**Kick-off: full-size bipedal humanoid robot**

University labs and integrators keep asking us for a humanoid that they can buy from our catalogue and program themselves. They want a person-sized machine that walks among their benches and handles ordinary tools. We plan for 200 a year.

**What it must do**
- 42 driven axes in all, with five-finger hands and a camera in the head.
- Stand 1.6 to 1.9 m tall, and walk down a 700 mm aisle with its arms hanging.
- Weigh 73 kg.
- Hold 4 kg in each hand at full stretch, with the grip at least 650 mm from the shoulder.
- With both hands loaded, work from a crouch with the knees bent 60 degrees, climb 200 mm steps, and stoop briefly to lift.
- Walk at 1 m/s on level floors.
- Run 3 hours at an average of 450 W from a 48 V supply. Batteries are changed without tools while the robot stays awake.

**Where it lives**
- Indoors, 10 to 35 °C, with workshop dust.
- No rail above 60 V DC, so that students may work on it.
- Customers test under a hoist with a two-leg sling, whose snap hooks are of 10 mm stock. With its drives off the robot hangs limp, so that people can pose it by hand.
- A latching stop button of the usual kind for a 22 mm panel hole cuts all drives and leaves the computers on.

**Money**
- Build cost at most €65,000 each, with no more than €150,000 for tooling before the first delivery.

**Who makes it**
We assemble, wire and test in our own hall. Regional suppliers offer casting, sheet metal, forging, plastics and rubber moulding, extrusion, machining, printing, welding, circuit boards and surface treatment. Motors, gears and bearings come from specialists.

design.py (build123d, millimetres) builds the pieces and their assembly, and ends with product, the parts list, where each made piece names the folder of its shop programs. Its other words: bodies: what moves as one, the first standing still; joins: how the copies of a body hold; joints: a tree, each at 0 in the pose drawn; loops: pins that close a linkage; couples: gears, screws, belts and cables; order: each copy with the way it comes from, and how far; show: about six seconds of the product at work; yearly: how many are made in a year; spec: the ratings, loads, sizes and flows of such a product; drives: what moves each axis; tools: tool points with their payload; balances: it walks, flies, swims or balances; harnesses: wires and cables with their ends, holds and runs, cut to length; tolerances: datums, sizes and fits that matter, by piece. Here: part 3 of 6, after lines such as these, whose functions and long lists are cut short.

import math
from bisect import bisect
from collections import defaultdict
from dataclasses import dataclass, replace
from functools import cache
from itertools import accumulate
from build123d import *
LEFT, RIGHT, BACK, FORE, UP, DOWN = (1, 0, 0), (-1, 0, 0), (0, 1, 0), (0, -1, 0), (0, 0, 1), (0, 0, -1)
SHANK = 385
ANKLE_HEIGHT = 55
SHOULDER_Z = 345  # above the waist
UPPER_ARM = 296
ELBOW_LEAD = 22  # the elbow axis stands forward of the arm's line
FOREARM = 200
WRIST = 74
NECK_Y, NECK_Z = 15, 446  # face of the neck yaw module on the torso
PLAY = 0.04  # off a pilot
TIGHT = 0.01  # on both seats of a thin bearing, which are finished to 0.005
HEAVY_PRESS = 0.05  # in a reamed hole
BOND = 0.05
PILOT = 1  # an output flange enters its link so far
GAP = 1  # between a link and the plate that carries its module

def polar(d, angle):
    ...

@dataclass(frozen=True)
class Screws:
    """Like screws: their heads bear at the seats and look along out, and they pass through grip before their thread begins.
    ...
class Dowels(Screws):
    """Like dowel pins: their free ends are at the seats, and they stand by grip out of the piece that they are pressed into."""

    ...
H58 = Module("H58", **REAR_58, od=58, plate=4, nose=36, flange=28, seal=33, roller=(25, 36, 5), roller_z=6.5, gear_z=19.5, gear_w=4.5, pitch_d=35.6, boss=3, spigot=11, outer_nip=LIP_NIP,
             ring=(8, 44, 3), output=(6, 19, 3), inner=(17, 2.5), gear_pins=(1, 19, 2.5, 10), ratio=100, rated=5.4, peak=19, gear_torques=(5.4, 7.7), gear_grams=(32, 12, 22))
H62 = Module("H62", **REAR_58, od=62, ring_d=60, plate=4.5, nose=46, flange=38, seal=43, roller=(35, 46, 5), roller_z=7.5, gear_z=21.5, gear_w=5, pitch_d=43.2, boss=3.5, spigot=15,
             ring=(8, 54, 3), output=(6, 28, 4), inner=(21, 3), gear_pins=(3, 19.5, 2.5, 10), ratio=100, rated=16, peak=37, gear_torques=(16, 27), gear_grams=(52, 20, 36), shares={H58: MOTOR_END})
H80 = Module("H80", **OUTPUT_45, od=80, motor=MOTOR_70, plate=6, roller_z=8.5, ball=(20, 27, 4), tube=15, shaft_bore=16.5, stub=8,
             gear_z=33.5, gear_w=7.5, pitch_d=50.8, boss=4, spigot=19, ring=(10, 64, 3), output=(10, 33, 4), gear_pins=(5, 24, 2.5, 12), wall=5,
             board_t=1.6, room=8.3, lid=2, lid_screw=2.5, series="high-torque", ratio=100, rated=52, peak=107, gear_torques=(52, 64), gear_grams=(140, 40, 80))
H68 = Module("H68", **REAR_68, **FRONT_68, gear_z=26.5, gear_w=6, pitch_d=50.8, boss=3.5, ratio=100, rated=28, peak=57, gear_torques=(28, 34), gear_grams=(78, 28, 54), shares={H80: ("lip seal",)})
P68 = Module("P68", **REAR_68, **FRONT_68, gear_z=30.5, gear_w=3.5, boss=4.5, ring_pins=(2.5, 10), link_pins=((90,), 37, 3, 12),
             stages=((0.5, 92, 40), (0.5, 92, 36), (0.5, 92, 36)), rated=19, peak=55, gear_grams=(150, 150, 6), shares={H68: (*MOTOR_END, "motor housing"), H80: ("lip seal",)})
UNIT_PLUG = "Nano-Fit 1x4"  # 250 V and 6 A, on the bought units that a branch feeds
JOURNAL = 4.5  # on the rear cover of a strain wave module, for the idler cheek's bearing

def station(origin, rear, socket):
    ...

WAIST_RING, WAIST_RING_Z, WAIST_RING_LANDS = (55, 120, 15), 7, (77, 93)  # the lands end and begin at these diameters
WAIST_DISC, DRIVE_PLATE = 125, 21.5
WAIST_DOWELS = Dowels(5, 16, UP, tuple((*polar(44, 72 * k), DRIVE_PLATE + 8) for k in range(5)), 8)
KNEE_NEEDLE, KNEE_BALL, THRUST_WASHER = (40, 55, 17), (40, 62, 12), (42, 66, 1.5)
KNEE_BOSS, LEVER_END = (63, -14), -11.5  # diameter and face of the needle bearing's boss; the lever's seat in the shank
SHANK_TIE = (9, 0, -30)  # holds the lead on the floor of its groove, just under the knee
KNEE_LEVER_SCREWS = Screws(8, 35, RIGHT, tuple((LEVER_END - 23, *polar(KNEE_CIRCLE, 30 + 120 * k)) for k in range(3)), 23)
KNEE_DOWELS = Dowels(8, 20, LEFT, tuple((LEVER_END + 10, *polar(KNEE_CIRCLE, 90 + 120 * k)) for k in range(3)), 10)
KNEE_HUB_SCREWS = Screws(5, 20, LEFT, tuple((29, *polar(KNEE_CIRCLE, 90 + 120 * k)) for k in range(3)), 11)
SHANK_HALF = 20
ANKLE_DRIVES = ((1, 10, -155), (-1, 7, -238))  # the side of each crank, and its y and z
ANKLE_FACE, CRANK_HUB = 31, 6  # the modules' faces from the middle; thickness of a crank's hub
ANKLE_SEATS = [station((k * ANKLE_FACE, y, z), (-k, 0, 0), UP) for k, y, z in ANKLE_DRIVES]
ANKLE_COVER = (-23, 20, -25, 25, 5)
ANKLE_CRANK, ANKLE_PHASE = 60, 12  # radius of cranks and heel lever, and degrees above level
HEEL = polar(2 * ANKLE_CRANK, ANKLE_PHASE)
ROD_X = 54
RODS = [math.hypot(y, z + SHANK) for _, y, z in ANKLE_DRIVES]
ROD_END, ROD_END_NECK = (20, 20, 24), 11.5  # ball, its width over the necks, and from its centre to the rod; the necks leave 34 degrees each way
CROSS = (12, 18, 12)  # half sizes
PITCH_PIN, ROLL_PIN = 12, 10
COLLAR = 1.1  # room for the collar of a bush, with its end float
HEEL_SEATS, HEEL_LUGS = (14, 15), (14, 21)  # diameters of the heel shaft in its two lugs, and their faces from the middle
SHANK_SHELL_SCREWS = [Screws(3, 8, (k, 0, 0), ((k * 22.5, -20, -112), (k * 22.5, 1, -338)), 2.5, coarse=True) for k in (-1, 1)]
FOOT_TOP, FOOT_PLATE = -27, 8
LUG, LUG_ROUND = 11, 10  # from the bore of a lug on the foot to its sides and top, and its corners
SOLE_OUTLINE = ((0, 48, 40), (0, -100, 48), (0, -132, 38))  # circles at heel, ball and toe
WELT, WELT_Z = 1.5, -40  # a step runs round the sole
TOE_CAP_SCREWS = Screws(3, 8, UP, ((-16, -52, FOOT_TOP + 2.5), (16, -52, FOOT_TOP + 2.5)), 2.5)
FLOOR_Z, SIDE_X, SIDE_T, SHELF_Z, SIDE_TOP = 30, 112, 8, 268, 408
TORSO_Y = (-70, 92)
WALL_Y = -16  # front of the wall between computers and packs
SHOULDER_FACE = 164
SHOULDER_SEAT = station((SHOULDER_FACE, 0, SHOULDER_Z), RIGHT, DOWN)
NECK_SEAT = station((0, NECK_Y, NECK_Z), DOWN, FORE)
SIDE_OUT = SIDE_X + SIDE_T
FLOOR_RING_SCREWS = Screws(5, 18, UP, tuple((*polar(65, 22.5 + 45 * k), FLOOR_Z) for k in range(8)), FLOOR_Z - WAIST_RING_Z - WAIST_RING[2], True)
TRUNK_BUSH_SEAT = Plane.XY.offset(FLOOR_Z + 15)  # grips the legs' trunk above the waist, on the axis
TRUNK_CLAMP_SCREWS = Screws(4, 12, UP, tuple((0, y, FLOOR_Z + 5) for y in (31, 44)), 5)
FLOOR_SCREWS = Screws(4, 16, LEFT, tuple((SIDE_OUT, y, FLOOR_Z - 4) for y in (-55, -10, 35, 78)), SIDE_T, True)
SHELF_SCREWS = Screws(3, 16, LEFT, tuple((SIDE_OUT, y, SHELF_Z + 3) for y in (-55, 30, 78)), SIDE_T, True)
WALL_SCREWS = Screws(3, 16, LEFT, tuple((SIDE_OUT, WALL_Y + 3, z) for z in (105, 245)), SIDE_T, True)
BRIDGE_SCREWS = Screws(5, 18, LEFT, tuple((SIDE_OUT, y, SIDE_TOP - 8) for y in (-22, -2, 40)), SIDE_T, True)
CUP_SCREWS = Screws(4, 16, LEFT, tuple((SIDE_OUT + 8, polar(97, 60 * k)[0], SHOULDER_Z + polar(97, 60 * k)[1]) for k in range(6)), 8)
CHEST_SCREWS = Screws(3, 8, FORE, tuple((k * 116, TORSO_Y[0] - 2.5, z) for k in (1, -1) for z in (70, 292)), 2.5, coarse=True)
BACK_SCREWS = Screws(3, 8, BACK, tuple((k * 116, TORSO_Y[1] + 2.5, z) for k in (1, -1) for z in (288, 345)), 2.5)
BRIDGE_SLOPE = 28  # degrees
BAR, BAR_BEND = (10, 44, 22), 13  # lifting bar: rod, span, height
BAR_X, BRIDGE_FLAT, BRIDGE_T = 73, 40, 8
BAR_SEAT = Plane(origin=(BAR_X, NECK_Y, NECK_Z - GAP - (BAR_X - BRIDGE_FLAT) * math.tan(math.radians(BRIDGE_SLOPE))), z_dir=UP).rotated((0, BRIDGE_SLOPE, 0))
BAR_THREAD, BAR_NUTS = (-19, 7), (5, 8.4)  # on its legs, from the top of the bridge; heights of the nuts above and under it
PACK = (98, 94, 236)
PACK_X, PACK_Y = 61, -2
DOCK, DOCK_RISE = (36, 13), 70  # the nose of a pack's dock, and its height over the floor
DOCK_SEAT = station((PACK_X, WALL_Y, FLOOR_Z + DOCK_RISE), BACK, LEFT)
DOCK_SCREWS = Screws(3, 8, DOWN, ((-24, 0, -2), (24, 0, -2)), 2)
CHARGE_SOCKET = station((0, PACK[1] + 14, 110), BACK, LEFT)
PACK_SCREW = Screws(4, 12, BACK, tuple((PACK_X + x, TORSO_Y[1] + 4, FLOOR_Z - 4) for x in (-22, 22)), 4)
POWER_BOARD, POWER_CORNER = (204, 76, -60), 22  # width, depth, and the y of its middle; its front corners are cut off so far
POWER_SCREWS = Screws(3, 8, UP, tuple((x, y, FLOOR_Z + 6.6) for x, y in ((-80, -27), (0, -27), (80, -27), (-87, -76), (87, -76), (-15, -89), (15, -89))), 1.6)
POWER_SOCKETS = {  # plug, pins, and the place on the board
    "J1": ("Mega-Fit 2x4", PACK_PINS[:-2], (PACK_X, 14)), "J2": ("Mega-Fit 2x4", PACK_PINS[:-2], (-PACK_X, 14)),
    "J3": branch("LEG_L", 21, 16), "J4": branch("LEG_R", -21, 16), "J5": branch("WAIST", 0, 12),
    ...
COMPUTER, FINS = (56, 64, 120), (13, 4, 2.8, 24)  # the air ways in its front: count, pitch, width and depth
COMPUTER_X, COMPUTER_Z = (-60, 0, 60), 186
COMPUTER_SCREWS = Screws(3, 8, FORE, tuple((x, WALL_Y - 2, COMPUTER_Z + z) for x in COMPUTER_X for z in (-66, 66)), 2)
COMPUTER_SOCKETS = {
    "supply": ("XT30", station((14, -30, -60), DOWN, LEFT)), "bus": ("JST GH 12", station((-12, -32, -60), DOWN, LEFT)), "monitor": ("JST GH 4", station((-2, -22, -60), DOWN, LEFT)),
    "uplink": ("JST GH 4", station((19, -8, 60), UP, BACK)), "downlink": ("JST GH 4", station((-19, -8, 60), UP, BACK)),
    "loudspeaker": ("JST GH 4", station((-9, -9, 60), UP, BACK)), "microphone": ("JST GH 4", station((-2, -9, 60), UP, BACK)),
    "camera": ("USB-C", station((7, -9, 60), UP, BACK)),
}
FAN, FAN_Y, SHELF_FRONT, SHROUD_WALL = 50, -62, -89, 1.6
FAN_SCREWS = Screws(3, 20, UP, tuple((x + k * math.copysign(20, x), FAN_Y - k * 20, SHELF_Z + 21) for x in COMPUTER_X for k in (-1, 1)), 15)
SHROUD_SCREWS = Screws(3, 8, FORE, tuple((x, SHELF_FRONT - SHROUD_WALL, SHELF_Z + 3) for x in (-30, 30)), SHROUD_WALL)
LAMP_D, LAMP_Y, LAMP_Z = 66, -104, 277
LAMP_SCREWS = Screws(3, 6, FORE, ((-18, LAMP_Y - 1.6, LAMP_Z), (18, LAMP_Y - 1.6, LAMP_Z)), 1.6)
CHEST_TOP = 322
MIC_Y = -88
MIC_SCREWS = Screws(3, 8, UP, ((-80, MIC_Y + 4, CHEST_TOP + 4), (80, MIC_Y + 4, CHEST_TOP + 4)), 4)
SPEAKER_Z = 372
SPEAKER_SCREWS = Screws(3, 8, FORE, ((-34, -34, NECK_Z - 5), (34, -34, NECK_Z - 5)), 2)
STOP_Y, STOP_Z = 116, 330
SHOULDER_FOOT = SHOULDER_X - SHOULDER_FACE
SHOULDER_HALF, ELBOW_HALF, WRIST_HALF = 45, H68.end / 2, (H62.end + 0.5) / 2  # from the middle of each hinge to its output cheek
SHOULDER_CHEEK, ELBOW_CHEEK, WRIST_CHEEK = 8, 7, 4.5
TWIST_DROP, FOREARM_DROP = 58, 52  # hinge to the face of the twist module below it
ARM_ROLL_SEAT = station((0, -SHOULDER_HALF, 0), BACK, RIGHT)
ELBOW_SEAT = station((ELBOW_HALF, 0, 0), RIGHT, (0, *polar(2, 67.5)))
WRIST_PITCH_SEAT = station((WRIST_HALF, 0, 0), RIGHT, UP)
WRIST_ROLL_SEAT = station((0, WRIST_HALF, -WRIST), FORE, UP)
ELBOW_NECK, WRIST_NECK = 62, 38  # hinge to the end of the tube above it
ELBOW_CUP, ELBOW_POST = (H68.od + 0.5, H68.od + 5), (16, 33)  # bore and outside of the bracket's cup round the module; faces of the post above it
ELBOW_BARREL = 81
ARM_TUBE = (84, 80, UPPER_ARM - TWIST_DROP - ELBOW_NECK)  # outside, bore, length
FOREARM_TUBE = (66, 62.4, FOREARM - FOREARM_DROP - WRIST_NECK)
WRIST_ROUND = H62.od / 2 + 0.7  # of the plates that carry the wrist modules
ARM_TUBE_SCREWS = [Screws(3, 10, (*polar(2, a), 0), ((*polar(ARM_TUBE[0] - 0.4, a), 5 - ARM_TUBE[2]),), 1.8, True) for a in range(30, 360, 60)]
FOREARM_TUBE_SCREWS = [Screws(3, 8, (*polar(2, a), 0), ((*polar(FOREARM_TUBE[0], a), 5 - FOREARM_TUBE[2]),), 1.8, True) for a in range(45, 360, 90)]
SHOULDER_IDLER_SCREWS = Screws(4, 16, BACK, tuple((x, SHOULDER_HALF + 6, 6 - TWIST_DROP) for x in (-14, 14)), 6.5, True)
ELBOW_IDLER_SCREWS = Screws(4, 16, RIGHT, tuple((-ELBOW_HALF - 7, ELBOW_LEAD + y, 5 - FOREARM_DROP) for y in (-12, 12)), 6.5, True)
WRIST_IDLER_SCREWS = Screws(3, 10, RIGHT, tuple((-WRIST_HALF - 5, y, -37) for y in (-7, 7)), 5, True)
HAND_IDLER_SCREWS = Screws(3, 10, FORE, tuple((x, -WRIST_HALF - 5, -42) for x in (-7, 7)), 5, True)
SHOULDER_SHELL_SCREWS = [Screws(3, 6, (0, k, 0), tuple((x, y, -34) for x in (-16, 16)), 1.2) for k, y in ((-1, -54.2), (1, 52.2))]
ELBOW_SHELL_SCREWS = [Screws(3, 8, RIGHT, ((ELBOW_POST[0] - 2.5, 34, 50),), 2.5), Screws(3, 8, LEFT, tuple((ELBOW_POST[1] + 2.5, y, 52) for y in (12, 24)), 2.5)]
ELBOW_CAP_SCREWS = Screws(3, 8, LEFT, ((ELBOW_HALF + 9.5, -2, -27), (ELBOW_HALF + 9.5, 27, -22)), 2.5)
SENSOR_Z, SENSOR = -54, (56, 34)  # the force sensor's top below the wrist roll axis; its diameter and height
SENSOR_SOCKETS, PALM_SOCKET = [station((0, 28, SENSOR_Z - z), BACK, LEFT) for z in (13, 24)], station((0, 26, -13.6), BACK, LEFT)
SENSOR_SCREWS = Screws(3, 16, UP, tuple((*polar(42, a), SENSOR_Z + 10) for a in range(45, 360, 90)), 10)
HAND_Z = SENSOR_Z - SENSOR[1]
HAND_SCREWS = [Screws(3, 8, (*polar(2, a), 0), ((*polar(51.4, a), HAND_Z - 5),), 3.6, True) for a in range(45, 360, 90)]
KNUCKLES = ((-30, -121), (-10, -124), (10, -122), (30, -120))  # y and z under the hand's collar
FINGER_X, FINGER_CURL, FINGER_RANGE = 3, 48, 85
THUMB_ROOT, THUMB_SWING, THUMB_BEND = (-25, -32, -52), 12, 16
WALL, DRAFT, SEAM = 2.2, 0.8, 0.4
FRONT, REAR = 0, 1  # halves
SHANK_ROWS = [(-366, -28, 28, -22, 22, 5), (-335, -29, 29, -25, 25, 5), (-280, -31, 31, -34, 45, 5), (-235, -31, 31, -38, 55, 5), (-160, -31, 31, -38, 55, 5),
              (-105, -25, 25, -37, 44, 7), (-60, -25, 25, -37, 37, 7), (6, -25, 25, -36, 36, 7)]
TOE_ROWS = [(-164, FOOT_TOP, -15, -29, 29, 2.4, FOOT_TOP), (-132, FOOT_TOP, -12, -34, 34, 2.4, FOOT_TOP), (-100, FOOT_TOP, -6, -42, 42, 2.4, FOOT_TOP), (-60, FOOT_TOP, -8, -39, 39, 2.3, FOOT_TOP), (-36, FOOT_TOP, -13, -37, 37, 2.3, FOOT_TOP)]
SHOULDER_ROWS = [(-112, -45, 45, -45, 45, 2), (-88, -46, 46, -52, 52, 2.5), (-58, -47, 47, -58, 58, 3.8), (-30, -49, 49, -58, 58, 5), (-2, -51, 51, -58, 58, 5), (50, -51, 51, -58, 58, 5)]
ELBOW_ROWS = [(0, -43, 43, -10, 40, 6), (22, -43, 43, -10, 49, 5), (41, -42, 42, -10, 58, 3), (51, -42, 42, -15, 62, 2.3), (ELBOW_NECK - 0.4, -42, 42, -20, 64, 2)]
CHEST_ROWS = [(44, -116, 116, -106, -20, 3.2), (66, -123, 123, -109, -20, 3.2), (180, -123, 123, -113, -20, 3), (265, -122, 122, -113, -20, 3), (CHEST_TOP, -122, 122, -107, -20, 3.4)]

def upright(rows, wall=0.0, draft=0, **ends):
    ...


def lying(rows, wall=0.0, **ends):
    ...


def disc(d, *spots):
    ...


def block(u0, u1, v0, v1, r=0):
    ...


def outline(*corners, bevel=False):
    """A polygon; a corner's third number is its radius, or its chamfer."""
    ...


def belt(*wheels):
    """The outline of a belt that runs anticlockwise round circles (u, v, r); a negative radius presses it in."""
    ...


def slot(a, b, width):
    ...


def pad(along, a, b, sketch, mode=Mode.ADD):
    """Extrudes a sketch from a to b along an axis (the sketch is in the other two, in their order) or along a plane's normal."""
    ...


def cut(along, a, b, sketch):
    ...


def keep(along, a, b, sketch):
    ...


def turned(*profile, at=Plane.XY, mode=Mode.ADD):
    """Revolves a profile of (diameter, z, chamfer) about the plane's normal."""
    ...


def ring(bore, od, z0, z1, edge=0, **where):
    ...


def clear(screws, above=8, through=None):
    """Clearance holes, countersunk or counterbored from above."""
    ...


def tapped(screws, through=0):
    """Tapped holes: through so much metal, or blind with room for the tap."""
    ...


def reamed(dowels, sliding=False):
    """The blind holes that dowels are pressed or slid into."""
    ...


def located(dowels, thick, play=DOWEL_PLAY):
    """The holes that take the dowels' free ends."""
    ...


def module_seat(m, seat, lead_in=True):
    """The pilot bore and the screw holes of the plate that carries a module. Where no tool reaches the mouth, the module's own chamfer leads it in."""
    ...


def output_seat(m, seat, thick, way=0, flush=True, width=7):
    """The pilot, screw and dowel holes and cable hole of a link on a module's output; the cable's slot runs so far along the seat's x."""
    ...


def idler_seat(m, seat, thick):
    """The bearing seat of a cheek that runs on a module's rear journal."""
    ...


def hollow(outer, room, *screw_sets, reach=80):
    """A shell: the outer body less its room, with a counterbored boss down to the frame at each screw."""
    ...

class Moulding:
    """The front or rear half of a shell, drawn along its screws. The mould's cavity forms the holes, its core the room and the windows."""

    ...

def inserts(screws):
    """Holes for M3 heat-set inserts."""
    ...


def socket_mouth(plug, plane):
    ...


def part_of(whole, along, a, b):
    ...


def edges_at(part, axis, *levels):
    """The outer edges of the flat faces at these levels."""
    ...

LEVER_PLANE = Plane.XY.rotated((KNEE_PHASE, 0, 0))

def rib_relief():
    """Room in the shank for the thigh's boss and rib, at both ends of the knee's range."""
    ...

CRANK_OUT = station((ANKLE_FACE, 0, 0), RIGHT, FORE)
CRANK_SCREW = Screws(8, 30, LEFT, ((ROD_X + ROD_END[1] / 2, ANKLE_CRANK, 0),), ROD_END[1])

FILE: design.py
HEEL_SCREWS = [Screws(8, 35, (k, 0, 0), ((k * (ROD_X + ROD_END[1] / 2), *HEEL),), ROD_END[1]) for k in (1, -1)]
PIN_SCREW = Screws(5, 6, DOWN, ((0, 0, -CROSS[2]),), 0)  # locks the pitch pin in the cross
ROLL_PINS = [Screws(8, 8, (0, k, 0), ((0, k * CROSS[1], 0),), 0) for k in (-1, 1)]


def make_left_shank_frame():
    upper, lower = ((y, z, P68.od / 2 + 4) for _, y, z in ANKLE_DRIVES)
    with BuildPart() as part:
        pad("x", -SHANK_HALF, SHANK_HALF, belt((0, 0, 30), lower, (0, -SHANK, 14), (220, -352, -200), lower, upper, (231, -50, -200)))
        for (k, y, z), seat in zip(ANKLE_DRIVES, ANKLE_SEATS):
            pad(seat, GAP, ANKLE_FACE - SHANK_HALF, disc(P68.od + 7))
            cut(seat, P68.face, 60, disc(P68.od + 1))
            module_seat(P68, seat)
        cut("y", -40, 40, block(-CROSS[0] - COLLAR, CROSS[0] + COLLAR, -SHANK - 40, 38 - SHANK, 6.5))
        cut("x", -30, 30, disc(PITCH_PIN + 2, (0, -SHANK)))
        cut("x", -30, 30, belt((0, -56, 19), (1, -90, 20)))
        cut("x", -30, 30, belt((2, -298, 16), (0, -318, 10)))
        cut("x", SHANK_TIE[0], 30, slot((0, 2), (0, -50), 10))  # cable way
        cut("x", SHANK_TIE[0], 30, slot(SHANK_TIE[1:], (0, -50), 18))
        rib_relief()
        cut("x", -30, LEVER_END, disc(KNEE_NEEDLE[0] + BOND))
        cut("x", SHANK_HALF - 2, 30, disc(KNEE_BALL[0] + BOND))
        tapped(KNEE_LEVER_SCREWS.on(LEVER_PLANE))
        reamed(Dowels(KNEE_DOWELS.size, KNEE_DOWELS.grip + 0.5, RIGHT, tuple((LEVER_END, y, z) for _, y, z in KNEE_DOWELS.seats), 0).on(LEVER_PLANE), sliding=True)
        tapped(KNEE_HUB_SCREWS)
        for screws in SHANK_SHELL_SCREWS:
            tapped(screws)
    return part.part


@cache
def shank_shell():
    with BuildPart() as part:
        hollow(upright(SHANK_ROWS), upright(SHANK_ROWS, WALL), *SHANK_SHELL_SCREWS)
        for seat in ANKLE_SEATS:
            cut(seat, -20, ANKLE_FACE - SHANK_HALF + 1, disc(P68.od + 8.5))
            cut(seat, ANKLE_FACE + SHANK_HALF - 1, 80, disc(P68.cover_d + 2))
        cut(ANKLE_SEATS[0], ANKLE_FACE + SHANK_HALF - 1, 80, slot((20, 0), (62, 0), 16))
        cut("x", -40, 40, block(-24, 60, -42, 30, 12))
        for x in (-40, 22):
            cut("x", x, x + 18, disc(82))
        rib_relief()
        cut("y", -60, 60, block(-14, 14, -420, 39 - SHANK, 10))
    return part.part


def make_left_shank_inner_shell():
    return part_of(shank_shell(), "x", -200, 7.8)


def make_left_shank_outer_shell():
    return part_of(shank_shell(), "x", 8.2, 200)


def make_ankle_cover():
    """It closes the open shaft of the lower ankle module, on the outside of the shank."""
    top = P68.end + JOURNAL + 1.2
    with BuildPart() as part:
        pad("z", P68.end, top, block(*ANKLE_COVER))
        chamfer(edges_at(part, Axis.Z, top), 3)
        cut("z", P68.end, P68.end + JOURNAL, disc(P68.ball[0] + 2.5))
    return part.part


def make_ankle_crank():
    web, face, boss = ANKLE_FACE + PILOT, ANKLE_FACE + CRANK_HUB, ROD_X - ROD_END[1] / 2
    with BuildPart() as part:
        pad("x", ANKLE_FACE, web, disc(P68.flange + 3))
        pad("x", web, face, belt((0, 0, P68.flange / 2 + 2), (52, -60, -50), (ANKLE_CRANK, 0, 10), (52, 60, -50)))
        pad("x", face, boss, disc(14, (ANKLE_CRANK, 0)))
        output_seat(P68, CRANK_OUT, CRANK_HUB)
        tapped(CRANK_SCREW, through=boss - web)
    return part.part


def ankle_rod(centres):
    half = centres / 2 - ROD_END[2]
    with BuildPart() as part:
        ring(0, 12, -half, half, 0.5)
        for k in (1, -1):
            tapped(Screws(8, 14, (0, 0, k), ((0, 0, k * half),), 0))
    return part.part


def make_long_ankle_rod():
    return ankle_rod(RODS[0])


def make_short_ankle_rod():
    return ankle_rod(RODS[1])


def make_ankle_cross():
    x, y, z = CROSS
    with BuildPart() as part:
        pad("x", -x, x, block(-y, y, -z, z, 4))
        turned((0, -x), (PITCH_PIN + 1, -x), (PITCH_PIN, 0.5 - x), (PITCH_PIN, x - 0.5), (PITCH_PIN + 1, x), (0, x), at=Plane.YZ, mode=Mode.SUBTRACT)
        cut("y", -y, y, disc(8))
        tapped(PIN_SCREW, through=z - 4.5)
    return part.part


def make_ankle_pitch_pin():
    with BuildPart() as part:
        ring(0, PITCH_PIN + TIGHT, -SHANK_HALF, SHANK_HALF, 0.6)
    return part.part


def make_heel_shaft():
    """Its small seat passes the first lug freely; both press over the last 7 mm, until the collar stops them."""
    half, (inner, outer), (small, large) = ROD_X - ROD_END[1] / 2, HEEL_LUGS, (d + HEAVY_PRESS for d in HEEL_SEATS)
    with BuildPart() as part:
        turned((0, -half), (13.5, -half, 0.5), (13.5, -outer), (small, 1 - outer), (small, inner - 2), (large, inner), (large, outer),
               (17, outer), (17, outer + 8), (13.5, outer + 12), (13.5, half, 0.5), (0, half), at=station((0, *HEEL), LEFT, UP))
        for screw in HEEL_SCREWS:
            tapped(screw)
    return part.part


def sole_outline(inset):
    heel, ball, toe = ((x, y, r - inset) for x, y, r in SOLE_OUTLINE)
    return belt(heel, (-340, -5, -300 - inset), ball, toe, ball, (340, -5, -300 - inset))


def lug(u, z):
    return outline((u - LUG, FOOT_TOP), (u + LUG, FOOT_TOP), (u + LUG, z + LUG, LUG_ROUND), (u - LUG, z + LUG, LUG_ROUND))


def make_foot():
    with BuildPart() as part:
        pad("z", FOOT_TOP - FOOT_PLATE, FOOT_TOP, sole_outline(4))
        for y in (-CROSS[1] - COLLAR - 8, CROSS[1] + COLLAR):
            pad("y", y, y + 8, lug(0, 0))
            cut("y", y, y + 8, disc(ROLL_PIN + 2))
        for k, seat in zip((-1, 1), HEEL_SEATS):
            faces = sorted(k * x for x in HEEL_LUGS)
            pad("x", *faces, lug(*HEEL))
            cut("x", *faces, disc(seat, HEEL))
        cut("z", FOOT_TOP - 5, FOOT_TOP, belt((0, -95, 32), (0, -132, 24)))
        tapped(TOE_CAP_SCREWS, through=FOOT_PLATE)
    return part.part


def sole_hollow():
    """The bed of the foot plate, and the cushioning cells under it"""
    bed = FOOT_TOP - FOOT_PLATE
    with BuildPart() as part:
        pad("z", bed, FOOT_TOP + 2, sole_outline(3.8))
        pad("z", -46, bed, disc(16, *((x, y) for x in (-22, 0, 22) for y in (-134, -112, -90, -68, 34, 56))))
    return part.part


def make_sole():
    with BuildPart() as part:
        pad("z", WELT_Z, FOOT_TOP + 2, sole_outline(0))
        pad("z", -ANKLE_HEIGHT, WELT_Z, sole_outline(WELT))
        fillet(edges_at(part, Axis.Z, -ANKLE_HEIGHT), 5)
        cut("x", -60, 60, outline((-45, -56), (16, -56), (14, -47), (-14, -47)))  # the waist before the heel
        for y in (-140, -120, -100, -80, -60, 36, 56):
            cut("x", -60, 60, outline((y - 2.5, -56), (y + 2.5, -56), (y + 1.5, -52.5), (y - 1.5, -52.5)))
        add(sole_hollow(), mode=Mode.SUBTRACT)
    return part.part


def make_toe_cap():
    ends = dict(start=(22, "dome"))
    room = [(y + 3 * (y < -160) + 2 * (y > -40), z0 - 1, z1 - WALL, x0 + 3, x1 - 3, n, mid - 1) for y, z0, z1, x0, x1, n, mid in TOE_ROWS]
    with BuildPart() as part:
        hollow(lying(TOE_ROWS, **ends), lying(room, **ends), TOE_CAP_SCREWS)
    return part.part


# Torso

WAIST_OUT = station((0, 0, 0), DOWN, FORE)


def both_sides(screws):
    return screws, replace(screws, out=(-screws.out[0], *screws.out[1:]), seats=tuple((-x, y, z) for x, y, z in screws.seats))


def make_waist_drive_plate():
    with BuildPart() as part:
        ring(0, WAIST_RING[0] - 1, 0, DRIVE_PLATE, 0.3)
        output_seat(H80, WAIST_OUT, DRIVE_PLATE)
        reamed(WAIST_DOWELS)
    return part.part


def power_board_outline(rim=0):
    half, front, back = POWER_BOARD[0] / 2 + rim, -POWER_BOARD[1] / 2 - rim, POWER_BOARD[1] / 2
    side = [(half - POWER_CORNER - rim / 2, front, 10 + rim), (half, front + POWER_CORNER + rim / 2, 10 + rim), (half, back, 4)]
    return outline(*side, *((-p[0], *p[1:]) for p in side[::-1]))


def make_torso_floor():
    """Its tray lies under the whole power board; the lip takes a knock, and leaves less than a finger's room under the chest plate."""
    under, board = FLOOR_Z - 8, Pos(0, POWER_BOARD[2])
    with BuildPart() as part:
        pad("z", under, FLOOR_Z, block(-SIDE_X, SIDE_X, *TORSO_Y))
        pad("z", FLOOR_Z - 3, FLOOR_Z + 5, board * power_board_outline(3.5) & block(-SIDE_X, SIDE_X, -200, TORSO_Y[0]))
        cut("z", FLOOR_Z, FLOOR_Z + 5, board * power_board_outline(1))
        cut("z", under, FLOOR_Z + 5, disc(14, (SIDE_X, TORSO_Y[0]), (-SIDE_X, TORSO_Y[0])))  # reliefs beside the lip
        cut("z", under, under + 0.8, disc(WAIST_DISC) - disc(WAIST_RING_LANDS[0]))  # clears the bearing's outer ring
        pad("z", FLOOR_Z, FLOOR_Z + 5, disc(7, *(s[:2] for s in POWER_SCREWS.seats)))
        cut("z", under, FLOOR_Z, disc(30))
        for k in (1, -1):
            cut("z", FLOOR_Z - 2, FLOOR_Z, slot((k * PACK_X, PACK_Y), (k * PACK_X, 110), 11))  # guides a pack
            cut("z", 0, FLOOR_Z, slot((k * 82, 10), (k * 82, 68), 18))
        located(WAIST_DOWELS, FLOOR_Z - DRIVE_PLATE)
        clear(FLOOR_RING_SCREWS)
        tapped(replace(POWER_SCREWS, seats=POWER_SCREWS.seats[:3]))
        tapped(replace(POWER_SCREWS, seats=POWER_SCREWS.seats[3:]), through=8)
        tapped(TRUNK_CLAMP_SCREWS, through=FLOOR_Z - under)
        for screws in (*both_sides(FLOOR_SCREWS), *both_sides(PACK_SCREW)):
            tapped(screws)
    return part.part


def make_trunk_clamp():
    low, foot = TRUNK_BUSH_SEAT.origin.Z, FLOOR_Z + TRUNK_CLAMP_SCREWS.grip
    with BuildPart() as part:
        pad("x", -11, 11, outline((16, FLOOR_Z), (49, FLOOR_Z), (49, foot), (23, foot, 1.5), (23, low + 5, 5), (-12, low + 5), (-12, low), (16, low, 4)))
        cut("z", low, low + 5, disc(H80.tube))
        clear(TRUNK_CLAMP_SCREWS, above=0)
    return part.part


def make_left_torso_side():
    front, back = TORSO_Y
    with BuildPart() as part:
        pad("x", SIDE_X, SIDE_OUT, outline((front, FLOOR_Z - 10, 8), (back, FLOOR_Z - 10, 8), (back, 362, 20), (56, SIDE_TOP, 10), (-36, SIDE_TOP, 10), (front, 362, 30)))
        for window in (block(-56, -26, 44, 150, 9), block(-56, -26, 164, 256, 9), outline((0, 44, 9), (78, 44, 9), (78, 140, 9)), outline((0, 62, 9), (72, 151, 9), (0, 240, 9)), outline((0, 258, 9), (78, 162, 9), (78, 258, 9)), slot((69, 296), (69, 356), 20)):
            cut("x", SIDE_X, SIDE_OUT, window)
        cut("x", SIDE_X, SIDE_OUT, disc(86, (0, SHOULDER_Z)))
        for screws in (FLOOR_SCREWS, SHELF_SCREWS, WALL_SCREWS, BRIDGE_SCREWS):
            clear(screws)
        tapped(CUP_SCREWS, through=SIDE_T)
        tapped(CHEST_SCREWS)
        tapped(BACK_SCREWS)
    return part.part


def dock_nose(play):
    half = (DOCK[0] - DOCK[1]) / 2
    return slot((-half, 0), (half, 0), DOCK[1] + 2 * play)


def make_battery_dock():
    with BuildPart() as part:
        pad("z", -5, PACK_Y - WALL_Y + 9, dock_nose(0))
        chamfer(edges_at(part, Axis.Z, PACK_Y - WALL_Y + 9), 1.5)
        pad("z", -2, 0, block(-28, 28, -8.5, 8.5, 3))
        clear(DOCK_SCREWS, above=0)
    return part.part

def make_torso_wall():
    with BuildPart() as part:
        pad("y", WALL_Y, WALL_Y + 6, block(-SIDE_X, SIDE_X, 86, 260))
        for x in (-PACK_X, PACK_X):
            cut("y", WALL_Y, WALL_Y + 6, Pos(x, FLOOR_Z + DOCK_RISE) * dock_nose(0.5))
        for screws in both_sides(DOCK_SCREWS.on(DOCK_SEAT)):
            tapped(screws, through=6)
        for x in COMPUTER_X:
            cut("y", WALL_Y, WALL_Y + 6, block(x - 22, x + 22, COMPUTER_Z - 54, COMPUTER_Z + 54, 9))
        tapped(COMPUTER_SCREWS, through=6)
        for screws in both_sides(WALL_SCREWS):
            tapped(screws)
    return part.part


def make_torso_shelf():
    with BuildPart() as part:
        pad("z", SHELF_Z, SHELF_Z + 6, block(-SIDE_X, SIDE_X, TORSO_Y[0], TORSO_Y[1] - 2))
        pad("z", SHELF_Z, SHELF_Z + 6, outline((-SIDE_X, TORSO_Y[0]), (-88, SHELF_FRONT), (88, SHELF_FRONT), (SIDE_X, TORSO_Y[0])))
        cut("z", SHELF_Z, SHELF_Z + 6, disc(FAN - 3, *((x, FAN_Y) for x in COMPUTER_X)))
        cut("z", SHELF_Z, SHELF_Z + 6, disc(26, (95, -32), (-95, -32)))
        cut("z", SHELF_Z, SHELF_Z + 6, slot((-8, -24), (8, -24), 22))
        for k in (1, -1):
            cut("z", SHELF_Z, SHELF_Z + 6, block(*sorted((k * 12, k * 90)), 14, 76, 10))
        for screws in both_sides(SHELF_SCREWS):
            tapped(screws)
        tapped(FAN_SCREWS, through=6)
        tapped(SHROUD_SCREWS)
    return part.part


def make_air_shroud():
    """It covers the computers' fins, and leads each computer's air to its own fan."""
    (width, depth, height), wall = COMPUTER, SHROUD_WALL
    fins, back, low, top = WALL_Y - depth - 0.3, FAN_Y + FAN / 2 + 1, COMPUTER_Z - height / 2, COMPUTER_Z + height / 2 + 0.3
    inside = [(fins, low), (fins, top - 24), (SHELF_FRONT, top), (SHELF_FRONT, SHELF_Z + 8)]
    with BuildPart() as part:
        pad("x", COMPUTER_X[0] - width / 2, COMPUTER_X[-1] + width / 2, outline(*inside, *((y - wall, z) for y, z in inside[::-1])))
        for x in COMPUTER_X:
            pad("x", x - width / 2, x + width / 2, block(back - wall, back, top, SHELF_Z))
            for side in (x - width / 2, x + width / 2 - wall):
                pad("x", side, side + wall, outline(*inside[1:3], (SHELF_FRONT, SHELF_Z), (back, SHELF_Z), (back, top), (fins, top)))
        for x, _, _ in SHROUD_SCREWS.seats:
            pad("x", x - wall / 2, x + wall / 2, block(fins, fins + 10, low, top - 24))  # ribs, between the computers
        clear(SHROUD_SCREWS, above=0)
    return part.part


def make_neck_bridge():
    top, fall = NECK_Z - GAP, math.tan(math.radians(BRIDGE_SLOPE))
    under = top - BRIDGE_T / math.cos(math.radians(BRIDGE_SLOPE))
    half = [(BRIDGE_FLAT, under, 5.5), (99, under - (99 - BRIDGE_FLAT) * fall, 5.5), (99, SIDE_TOP - 16), (SIDE_X, SIDE_TOP - 16), (SIDE_X, top - (SIDE_X - BRIDGE_FLAT) * fall), (BRIDGE_FLAT, top, 8)]
    with BuildPart() as part:
        pad("y", -32, 52, outline(*half, *((-p[0], *p[1:]) for p in half[::-1])))
        cut(NECK_SEAT, H58.face, 20, disc(H58.od + 1))
        module_seat(H58, NECK_SEAT)
        tapped(SPEAKER_SCREWS)
        for screws in both_sides(BRIDGE_SCREWS):
            tapped(screws, through=14)
        for legs in both_sides(Screws(BAR[0], 0, UP, ((-BAR[1] / 2, 0, 0), (BAR[1] / 2, 0, 0)), BRIDGE_T).on(BAR_SEAT)):
            clear(legs, above=0)
    return part.part


def make_lifting_bar():
    """A U-bolt through the bridge, with a nut on each side of it."""
    (d, span, height), foot = BAR, BAR_THREAD[0]
    with BuildPart() as part:
        with BuildLine(Plane.XZ):
            FilletPolyline((-span / 2, foot), (-span / 2, height), (span / 2, height), (span / 2, foot), radius=BAR_BEND)
        with BuildSketch(Plane.XY.offset(foot)):
            with Locations((-span / 2, 0)):
                Circle(d / 2)
        sweep()
    return part.part


def make_chest_plate():
    ends = dict(end=(5, "flat"))
    window = block(-37, 37, LAMP_Z - 37, LAMP_Z + 37, 6)
    with BuildPart() as backing:
        pad("y", -130, LAMP_Y + 5, block(-39, 39, LAMP_Z - 39, LAMP_Z + 39, 8))
        pad("y", LAMP_Y, LAMP_Y + 8, disc(9, *((s[0], s[2]) for s in LAMP_SCREWS.seats)))
        pad("z", CHEST_TOP - 9, CHEST_TOP, disc(10, *(s[:2] for s in MIC_SCREWS.seats)))
    with BuildPart() as part:
        hollow(upright(CHEST_ROWS, **ends), upright(CHEST_ROWS, 2.5, **ends).cut(backing.part), CHEST_SCREWS)
        keep("y", -200, TORSO_Y[0], block(-200, 200, 0, 400))
        cut("y", -130, LAMP_Y + 3, window)
        pad("y", LAMP_Y, LAMP_Y + 3, disc(7, *((s[0], s[2]) for s in LAMP_SCREWS.seats)))
        cut("y", -130, -90, block(-8, 8, LAMP_Z - 54, LAMP_Z - 30, 3))
        cut("y", -130, -80, disc(6, (-62, 205), (0, 205), (62, 205)))
        inserts(LAMP_SCREWS)
        inserts(MIC_SCREWS)
    return part.part


def make_back_cover():
    def tray(wall):
        with BuildPart() as solid:
            pad("y", TORSO_Y[1] - wall, STOP_Y - wall, block(wall - 123, 123 - wall, 272 + wall, 385 - wall, 16 - wall))
            fillet(edges_at(solid, Axis.Y, STOP_Y - wall), 12 - wall)
        return solid.part

    with BuildPart() as part:
        hollow(tray(0), tray(2.5), BACK_SCREWS)
        pad("y", STOP_Y - 3.5, STOP_Y + 1, disc(46, (0, STOP_Z)))
        cut("y", STOP_Y - 10, STOP_Y + 2, disc(22.3, (0, STOP_Z)))  # IEC 60947-5-1 panel hole
        for x in (-90, -78, -66, -54, 54, 66, 78, 90):
            cut("y", 100, 130, slot((x, 302), (x, 352), 5))
    return part.part


def make_power_board():
    with BuildPart() as part:
        pad("z", 0, 1.6, power_board_outline())
        cut("z", 0, 1.6, disc(3.2, *((x, y - POWER_BOARD[2]) for x, y, _ in POWER_SCREWS.seats)))
        cut("z", 0, 1.6, disc(3, *((x + k * 13.72, y - 3.175) for plug, _, (x, y) in POWER_SOCKETS.values() if plug.startswith("Mega-Fit") for k in (1, -1))))  # pegs of the Mega-Fit headers
    return part.part


def make_lamp_board():
    with BuildPart() as part:
        ring(0, LAMP_D, 0, 1.6)
        cut("z", 0, 1.6, disc(3.2, *((s[0], 0) for s in LAMP_SCREWS.seats)))
    return part.part


def make_battery_pack():
    width, depth, height = PACK
    with BuildPart() as part:
        pad("y", 0, depth, block(-width / 2, width / 2, 0, height, 6))
        pad("y", depth, depth + 14, block(-width / 2, width / 2, 8, height, 10))
        fillet(edges_at(part, Axis.Y, depth + 14), 6)
        cut("y", depth + 2, depth + 14, slot((-28, 190), (28, 190), 24))
        ring(12, 15, depth + 12, depth + 14, at=station((0, 0, 150), BACK, LEFT), mode=Mode.SUBTRACT)  # round its on and off button
        pad("y", depth, depth + 4, block(-30, 30, -9, 12, 3))
        pad("y", 4, depth, block(-5, 5, -1.6, 0))
        cut("y", depth, depth + 4, disc(4.4, (-22, -4), (22, -4)))
        cut("y", 0, 9.5, Pos(0, DOCK_RISE) * dock_nose(0.1))
        socket_mouth("XT60", CHARGE_SOCKET)
        pad(CHARGE_SOCKET, -9, -2, disc(3.5, (-3.6, 0), (3.6, 0)))
    return part.part


def make_computer():
    (width, depth, height), (count, pitch, way, deep) = COMPUTER, FINS
    with BuildPart() as part:
        pad("z", -height / 2, height / 2, block(-width / 2, width / 2, -depth, 0, 2))
        with Locations((0, deep / 2 - depth)):
            with GridLocations(pitch, 0, count, 1):
                Box(way, deep, height, mode=Mode.SUBTRACT)
        pad("y", -2, 0, slot((0, -66), (0, 66), 12))
        cut("y", -2, 0, disc(3.3, (0, -66), (0, 66)))
        for socket in COMPUTER_SOCKETS.values():
            socket_mouth(*socket)
    return part.part


def make_fan():
    with BuildPart() as part:
        pad("z", 0, 15, block(-FAN / 2, FAN / 2, -FAN / 2, FAN / 2, 4))
        ring(22, FAN - 3, 0, 15, mode=Mode.SUBTRACT)
        with Locations((0, 0, 7.5)):
            with PolarLocations(17, 7):
                Box(14, 0.8, 12, rotation=(45, 0, 0))
        cut("z", 0, 15, disc(3.4, *((x, y) for x in (-20, 20) for y in (-20, 20))))
    return part.part


def make_loudspeaker():
    with BuildPart() as part:
        pad("y", -62, -32, block(-44, 44, SPEAKER_Z - 30, SPEAKER_Z + 42, 12))
        pad("y", -34, -32, block(-40, 40, SPEAKER_Z, NECK_Z - GAP, 4))
        turned((0, 58), (14, 57), (46, 62), (0, 62), at=station((0, 0, SPEAKER_Z), FORE, LEFT), mode=Mode.SUBTRACT)
        clear(SPEAKER_SCREWS, above=0)
    return part.part


def make_microphone_bar():
    with BuildPart() as part:
        pad("x", -74, 74, block(MIC_Y - 16, MIC_Y + 14, CHEST_TOP, CHEST_TOP + 24, 8))
        pad("z", CHEST_TOP, CHEST_TOP + 4, slot(*(s[:2] for s in MIC_SCREWS.seats), 10))
        clear(MIC_SCREWS, above=0)
    return part.part


def make_stop_button():
    with BuildPart() as part:
        turned((0, -42), (21.8, -42), (21.8, 0), (29, 0), (29, 10), (20, 10), (20, 18), (40, 18), (40, 30, 4), (0, 30))
    return part.part


def make_stop_button_nut():
    with BuildPart() as part:
        ring(21.8, 29, -10.5, -4.5)
    return part.part


# Arm

SHOULDER_OUT = station((-SHOULDER_FOOT, 0, 0), RIGHT, BACK)
ARM_ROLL_OUT = station(ARM_ROLL_SEAT.origin, BACK, DOWN)
TWIST_OUT = station((0, 0, -TWIST_DROP), DOWN, FORE)
TUBE_SEAT = station((0, 0, 0), DOWN, LEFT)
ELBOW_OUT = station(ELBOW_SEAT.origin, RIGHT, (0, ELBOW_LEAD, 5 - FOREARM_DROP))
FOREARM_OUT = station((0, ELBOW_LEAD, -FOREARM_DROP), DOWN, LEFT)
WRIST_PITCH_OUT = station(WRIST_PITCH_SEAT.origin, RIGHT, DOWN)
WRIST_ROLL_OUT = station((0, WRIST_HALF, 0), FORE, DOWN)
YOKE_PLUG, ELBOW_PLUG = 32, 31  # how far down the slot of each cheek the lead's plug pair lies


def plug_bed(middle, width=9):
    return slot((middle - 8, 0), (middle + 8, 0), width)


def make_shoulder_cup():
    seat, flange = SHOULDER_SEAT, SHOULDER_FACE - SIDE_OUT
    with BuildPart() as part:
        turned((H80.nose, GAP), (88, GAP, 3), (88, flange - 8), (106, flange - 8, 1), (106, flange, 0.5), (86 - PLAY, flange), (86 - PLAY, flange + 3, 0.5), (82, flange + 3, 0.5), (82, H80.face), (H80.nose, H80.face, 0.3), at=seat)
        clear(H80.mount.on(seat), through=H80.plate)
        clear(CUP_SCREWS, above=0)
    return part.part


def make_shoulder_bracket():
    x, y = -SHOULDER_FOOT, GAP - SHOULDER_HALF
    with BuildPart() as part:
        pad("x", x, x + 16, outline((y, -27), (29, -27, 26), (29, 27, 26), (y, 27)))
        pad("y", y, y + H80.plate, belt((0, 0, 41), (x + 16, 27, 0), (x + 16, -27, 0)))
        module_seat(H80, ARM_ROLL_SEAT)
        output_seat(H80, SHOULDER_OUT, 16, way=40, width=10)
    return part.part


def make_shoulder_yoke():
    y = -SHOULDER_HALF - SHOULDER_CHEEK
    with BuildPart() as part:
        pad("y", y, -SHOULDER_HALF, belt((0, 0, 28), (-25, 12 - TWIST_DROP, 0), (-25, -TWIST_DROP, 0), (25, -TWIST_DROP, 0), (25, 12 - TWIST_DROP, 0)))
        pad("y", -SHOULDER_HALF, SHOULDER_HALF - 0.5, block(-25, 25, -TWIST_DROP, 12 - TWIST_DROP))
        output_seat(H80, ARM_ROLL_OUT, SHOULDER_CHEEK, way=70, width=9)
        output_seat(H68, TWIST_OUT, 12, way=70, width=9)
        cut(ARM_ROLL_OUT, -SHOULDER_CHEEK, 0, plug_bed(YOKE_PLUG, 11))
        tapped(SHOULDER_IDLER_SCREWS)
        tapped(SHOULDER_SHELL_SCREWS[0], through=SHOULDER_CHEEK)
    return part.part


def make_shoulder_idler():
    with BuildPart() as part:
        pad("y", SHOULDER_HALF - 0.5, SHOULDER_HALF + 6, belt((0, 0, 22), (-22, 3 - TWIST_DROP, 3), (22, 3 - TWIST_DROP, 3)))
        idler_seat(H80, ARM_ROLL_SEAT, 7)
        clear(SHOULDER_IDLER_SCREWS)
        tapped(SHOULDER_SHELL_SCREWS[1], through=7)
    return part.part


def shoulder_moulding(half):
    with BuildPart() as window:
        pad("x", -70, 70, outline((-SHOULDER_HALF - 0.5, 90), (-SHOULDER_HALF - 0.5, -50, 10), (0, -51), (SHOULDER_HALF + 0.5, -50, 10), (SHOULDER_HALF + 0.5, 90)))
    with BuildPart() as ports:
        pad("y", -70, -50, disc(4.5, *((x, z) for x, _, z in H80.output_screws(SHOULDER_CHEEK).on(ARM_ROLL_OUT).seats)))
        turned((55.5, 57), (56.5, 57), (59, 60), (53, 60), at=station((0, 0, 0), FORE, LEFT))  # the seam round the ports
    return Moulding(SHOULDER_ROWS, SHOULDER_SHELL_SCREWS[half], wall=2, holes=ports.part if half == FRONT else None, windows=window.part, end=(50, "z"))


def make_shoulder_front_shell():
    return shoulder_moulding(FRONT).shell()


def make_shoulder_rear_shell():
    return shoulder_moulding(REAR).shell()


def limb_tube(m, sizes, screws, band=0):
    od, bore, length = sizes
    top = [(od + 1, GAP, 1), (od + 1, band), (od, band + 0.5)] if band else [(od, GAP, 1)]
    turned((m.nose, GAP), *top, (od, length, 0.3), (bore, length, 0.3), (bore, m.face), (m.nose, m.face, 0.3), at=TUBE_SEAT)
    clear(m.mount.on(TUBE_SEAT), through=m.plate)
    for screw in screws:
        clear(screw)


def make_upper_arm_tube():
    with BuildPart() as part:
        limb_tube(H68, ARM_TUBE, ARM_TUBE_SCREWS)
    return part.part


def make_forearm_tube():
    with BuildPart() as part:
        limb_tube(H62, FOREARM_TUBE, FOREARM_TUBE_SCREWS, band=32)
        cut("x", 20, 40, slot((0, -56), (0, -84), 16))
    return part.part


def elbow_cup(room=0):
    return belt((0, 0, ELBOW_CUP[1] / 2 + room), (42, 44, room), (2, 44, room), (-9, 47, room - 9))


def make_left_elbow_bracket():
    x, (back, front) = ELBOW_HALF - GAP, ELBOW_POST
    with BuildPart() as part:
        pad("z", ELBOW_NECK, ELBOW_NECK + 10, disc(ARM_TUBE[1] - PLAY, (0, ELBOW_LEAD)))
        pad("x", back, x, elbow_cup())
        pad("x", back, front, outline((42, 44), (42, ELBOW_NECK), (2, ELBOW_NECK), (2, 44, 8), (-2, 41)))
        cut("x", back, x - H68.plate, disc(ELBOW_CUP[0]))
        cut("x", back, front, disc(9, (2, ELBOW_NECK - 4.5), (42, ELBOW_NECK - 4.5)))  # reliefs under the spigot
        cut("z", ELBOW_NECK, ELBOW_NECK + 10, disc(38, (-4, ELBOW_LEAD)))
        module_seat(H68, ELBOW_SEAT)
        for screw in ARM_TUBE_SCREWS:
            tapped(screw.on(Plane((0, ELBOW_LEAD, UPPER_ARM - TWIST_DROP))), through=22 if screw.out[0] < 0.5 else 0)
        for screws in ELBOW_SHELL_SCREWS:
            tapped(screws)
    return part.part


@cache
def elbow_shell():
    half = ELBOW_HALF - 0.7
    with BuildPart() as outer:
        add(upright(ELBOW_ROWS))
        for x in (-60, half):
            cut("x", x, x + 60 - half, belt((0, 0, 44), (60, -30, 30)))
        pad("x", -half, half, disc(ELBOW_BARREL))
    with BuildPart() as room:
        add(upright(ELBOW_ROWS[1:], 2))
        for x in (-60, half - 2):
            cut("x", x, x + 62 - half, belt((0, 0, 46), (60, -30, 32)))
        pad("x", -50, 50, disc(ELBOW_BARREL - 5))
    with BuildPart() as seam:  # round the panel on the front of the barrel
        pad("y", -45, -15, block(-30, 30, -22, 28, 8) - block(-29, 29, -21, 27, 7))
        cut("x", -40, 40, disc(ELBOW_BARREL - 1.2))
    with BuildPart() as part:
        hollow(outer.part, room.part, *ELBOW_SHELL_SCREWS)
        cut("x", ELBOW_POST[0] - 0.5, half, elbow_cup(0.3))
        cut("x", *ELBOW_POST, block(-1, 43, 41, 70))
        cut("y", -30, -5, block(-5, 5, 46, ELBOW_NECK - 3, 2))
        add(seam.part, mode=Mode.SUBTRACT)
    return part.part


def make_left_elbow_shell():
    return part_of(elbow_shell(), "x", -200, 21.8)


def make_left_elbow_shell_lid():
    return part_of(elbow_shell(), "x", 22.2, 200)


def elbow_cheek():
    return belt((0, 0, 27), (-8, -34, 4), (ELBOW_LEAD - 22, 10 - FOREARM_DROP, 0), (ELBOW_LEAD - 22, -FOREARM_DROP, 0), (ELBOW_LEAD + 22, -FOREARM_DROP, 0), (ELBOW_LEAD + 22, -30, 0))


def make_left_elbow_yoke():
    with BuildPart() as part:
        pad("x", ELBOW_HALF, ELBOW_HALF + ELBOW_CHEEK, elbow_cheek())
        pad("x", -ELBOW_HALF - 0.5, ELBOW_HALF, block(ELBOW_LEAD - 22, ELBOW_LEAD + 22, -FOREARM_DROP, 10 - FOREARM_DROP))
        output_seat(H68, ELBOW_OUT, ELBOW_CHEEK, way=math.hypot(ELBOW_LEAD, FOREARM_DROP - 5))
        cut(ELBOW_OUT, -ELBOW_CHEEK, 0, plug_bed(ELBOW_PLUG))
        output_seat(H62, FOREARM_OUT, 10)
        turned((0, -10), (H62.cable_hole + 3, -10), (H62.cable_hole, -8.5), (0, -8.5), at=FOREARM_OUT, mode=Mode.SUBTRACT)  # eases the edge under the lead
        cut("x", ELBOW_HALF - 10, ELBOW_HALF + ELBOW_CHEEK, slot((ELBOW_LEAD, 8 - FOREARM_DROP), (ELBOW_LEAD, 12 - FOREARM_DROP), 8.6))  # cable way
        tapped(ELBOW_IDLER_SCREWS)
        tapped(ELBOW_CAP_SCREWS, through=ELBOW_CHEEK)
    return part.part


def make_left_elbow_idler():
    with BuildPart() as part:
        pad("x", -ELBOW_HALF - 7, -ELBOW_HALF - 0.5, elbow_cheek())
        idler_seat(H68, ELBOW_SEAT, 7)
        clear(ELBOW_IDLER_SCREWS)
        tapped(both_sides(ELBOW_CAP_SCREWS)[1], through=7)
    return part.part


def make_left_elbow_cap():
    low, out = -FOREARM_DROP, ELBOW_HALF + 15
    with BuildPart() as outer:
        pad("x", 0.2, out, belt((0, 0, 36), (2, low + 9, 9), (45, low + 9, 9), (40, -28, 14)))
        fillet(edges_at(outer, Axis.X, out), 7)
        cut("x", 0, ELBOW_HALF + 0.8, disc(ELBOW_BARREL + 3))
        cut("x", 0, ELBOW_HALF + 0.8, outline((-60, -41), (0, -41), (30, -24), (70, -24), (70, 60), (-60, 60)))
    with BuildPart() as room:
        pad("x", -1, out - 2.5, belt((0, 0, 31), (-8, -34, 5), (-1, low + 9, 0), (-1, low - 1, 0), (45, low - 1, 0), (40, -28, 9)))
    with BuildPart() as part:
        hollow(outer.part, room.part, ELBOW_CAP_SCREWS)
        cut("x", out - 3, out, disc(4, *(s[1:] for s in H68.output_screws(ELBOW_CHEEK).on(ELBOW_OUT).seats)))  # ports over the output screws
    return part.part


def make_wrist_bracket():
    x, r, low = WRIST_HALF - GAP, FOREARM_TUBE[0] / 2 - 0.5, WRIST_NECK - 6
    with BuildPart() as part:
        pad("z", WRIST_NECK, WRIST_NECK + 10, disc(FOREARM_TUBE[1] - PLAY))
        pad("z", low, WRIST_NECK, outline((x, -22), (x, 22), (12, r, 20), (-x, r, 28), (-x, -r, 28), (12, -r, 20)))
        pad("x", x - H62.plate, x, belt((0, 0, WRIST_ROUND), (22, low - 3, 0), (22, low, 0), (-22, low, 0), (-22, low - 3, 0)))
        cut("z", low, WRIST_NECK + 10, slot((4, 0), (-21, 0), 17))
        module_seat(H62, WRIST_PITCH_SEAT, False)
        for screw in FOREARM_TUBE_SCREWS:
            tapped(screw.on(Plane((0, 0, FOREARM - FOREARM_DROP))))
    return part.part


def make_left_wrist_link():
    y = WRIST_HALF - GAP
    with BuildPart() as part:
        pad("x", WRIST_HALF, WRIST_HALF + WRIST_CHEEK, belt((0, 0, 22), (-14, -34, 0), (-14, -40, 0), (y, -40, 0), (y, -34, 0)))
        pad("x", -WRIST_HALF, WRIST_HALF, block(-14, y, -40, -34))
        pad("y", y - H62.plate, y, belt((0, -WRIST, WRIST_ROUND), (24, -40, 0), (-24, -40, 0)))
        output_seat(H62, WRIST_PITCH_OUT, WRIST_CHEEK, way=30.5)
        module_seat(H62, WRIST_ROLL_SEAT)
        tapped(WRIST_IDLER_SCREWS)
    return part.part


def make_wrist_idler():
    with BuildPart() as part:
        pad("x", -WRIST_HALF - 5, -WRIST_HALF, belt((0, 0, 20), (-11, -38.5, 3), (11, -38.5, 3)))
        idler_seat(H62, WRIST_PITCH_SEAT, 6)
        clear(WRIST_IDLER_SCREWS)
    return part.part


def hand_cheek(low):
    return belt((0, 0, 29), (-25, -31, -8.5), (-16, -36, 0), (-16, low, 0), (16, low, 0), (16, -36, 0), (25, -31, -8.5))


def make_hand_yoke():
    with BuildPart() as part:
        pad("z", SENSOR_Z, -36, belt((0, 0, 30), (16, WRIST_HALF, 0), (-16, WRIST_HALF, 0), (0, 0, 30), (-16, -WRIST_HALF, 0), (16, -WRIST_HALF, 0)))
        pad("y", WRIST_HALF, WRIST_HALF + WRIST_CHEEK, hand_cheek(SENSOR_Z))
        cut("z", SENSOR_Z, -36, disc(25))
        output_seat(H62, WRIST_ROLL_OUT, WRIST_CHEEK)
        clear(SENSOR_SCREWS)
        tapped(HAND_IDLER_SCREWS)
    return part.part


def make_hand_idler():
    with BuildPart() as part:
        pad("y", -WRIST_HALF - 5, -WRIST_HALF, hand_cheek(-50))
        idler_seat(H62, WRIST_ROLL_OUT, 6)
        cut("y", -WRIST_HALF - 5, -WRIST_HALF, disc(2.8, *(polar(30, 45 * k) for k in range(8))))
        clear(HAND_IDLER_SCREWS)
    return part.part


# Force sensor and hand, bought


def make_force_sensor():
    d, height = SENSOR
    with BuildPart() as part:
        turned((0, SENSOR_Z + 3), (24.9, SENSOR_Z + 3), (24.9, SENSOR_Z), (d, SENSOR_Z), (d, SENSOR_Z - 6), (d - 3, SENSOR_Z - 6), (d - 3, SENSOR_Z - 8), (d, SENSOR_Z - 8), (d, HAND_Z, 1), (44, HAND_Z), (44, HAND_Z - 10, 0.5), (0, HAND_Z - 10))
        tapped(SENSOR_SCREWS)
        for socket in SENSOR_SOCKETS:
            socket_mouth(UNIT_PLUG, socket)
        for screw in HAND_SCREWS:
            tapped(screw)
    return part.part


PALM_ROWS = [(-112, -8, 15, -42, 42, 4), (-85, -10, 18, -43, 43, 4), (-55, -11, 19, -40, 40, 3.5), (-30, -15, 20, -27, 27, 2.5), (-12, -24, 24, -24, 24, 2)]


def palm_pad_outline():
    return outline((-12, -50, 6), (28, -50, 10), (33, -107, 4), (-33, -107, 4), (-33, -74, 4), (-12, -72, 8))


def make_left_palm():
    x, y, z = THUMB_ROOT
    with BuildPart() as part:
        add(upright(PALM_ROWS, start=(4, "flat")))
        turned((44.1, 0), (52, 0), (52, -17, 2), (0, -17), (0, -10.5), (44.1, -10.5))
        cut("x", -20, -6, palm_pad_outline())
        socket_mouth(UNIT_PLUG, PALM_SOCKET)
        for knuckle_y, knuckle_z in KNUCKLES:
            pad("y", knuckle_y - 3, knuckle_y + 3, slot((FINGER_X, -104), (FINGER_X, knuckle_z), 10))
            pad("y", knuckle_y - 8, knuckle_y + 8, disc(3, (FINGER_X, knuckle_z)))
        pad("z", z + 8, z + 13, slot((x, y), (0, y + 10), 14))
        pad("z", z - 4, z + 8, disc(4, (x, y)))
        for screw in HAND_SCREWS:
            clear(screw.on(Plane((0, 0, -HAND_Z))))
    return part.part


def make_left_palm_pad():
    with BuildPart() as part:
        pad("x", -14, -6, palm_pad_outline())
        fillet(edges_at(part, Axis.X, -14), 3)
    return part.part


def make_finger():
    with BuildPart() as part:
        pad("y", -8.5, 8.5, belt((0, 0, 7), (-12, -30, -5), (-20, -57, 4), (0, -36, 7.5)))
        fillet(edges_at(part, Axis.Y, -8.5, 8.5), 2.5)
        cut("y", -3.1, 3.1, block(-10, 10, -8, 10))
        cut("y", -9, 9, disc(3.1))
        cut("y", -9, 9, disc(2.5, (0, -36)))
        cut(FINGERTIP, 0, 30, block(-12, 12, -12, 12))
    return part.part


FINGERTIP = station((-13, 0, -49), (-1, 0, -1), BACK)
THUMB_TIP = station((0, -46, -56), (0, -1, -2), LEFT)


def make_fingertip():
    with BuildPart() as part:
        pad("x", -8, 8, belt((6, 0, 0), (0, 17, 5), (-6, 0, 0)))
        fillet([e for e in edges_at(part, Axis.X, -8, 8) if e.center().Z > 0.1], 3)
    return part.part


def make_thumb_root():
    with BuildPart() as part:
        turned((4.1, 7.9), (16, 7.9), (16, -6), (0, -6), (0, -4.1), (4.1, -4.1))
        pad("x", -3, 3, slot((0, -10), (0, -16), 10))
        pad("x", -9, 9, disc(3, (0, -16)))
    return part.part
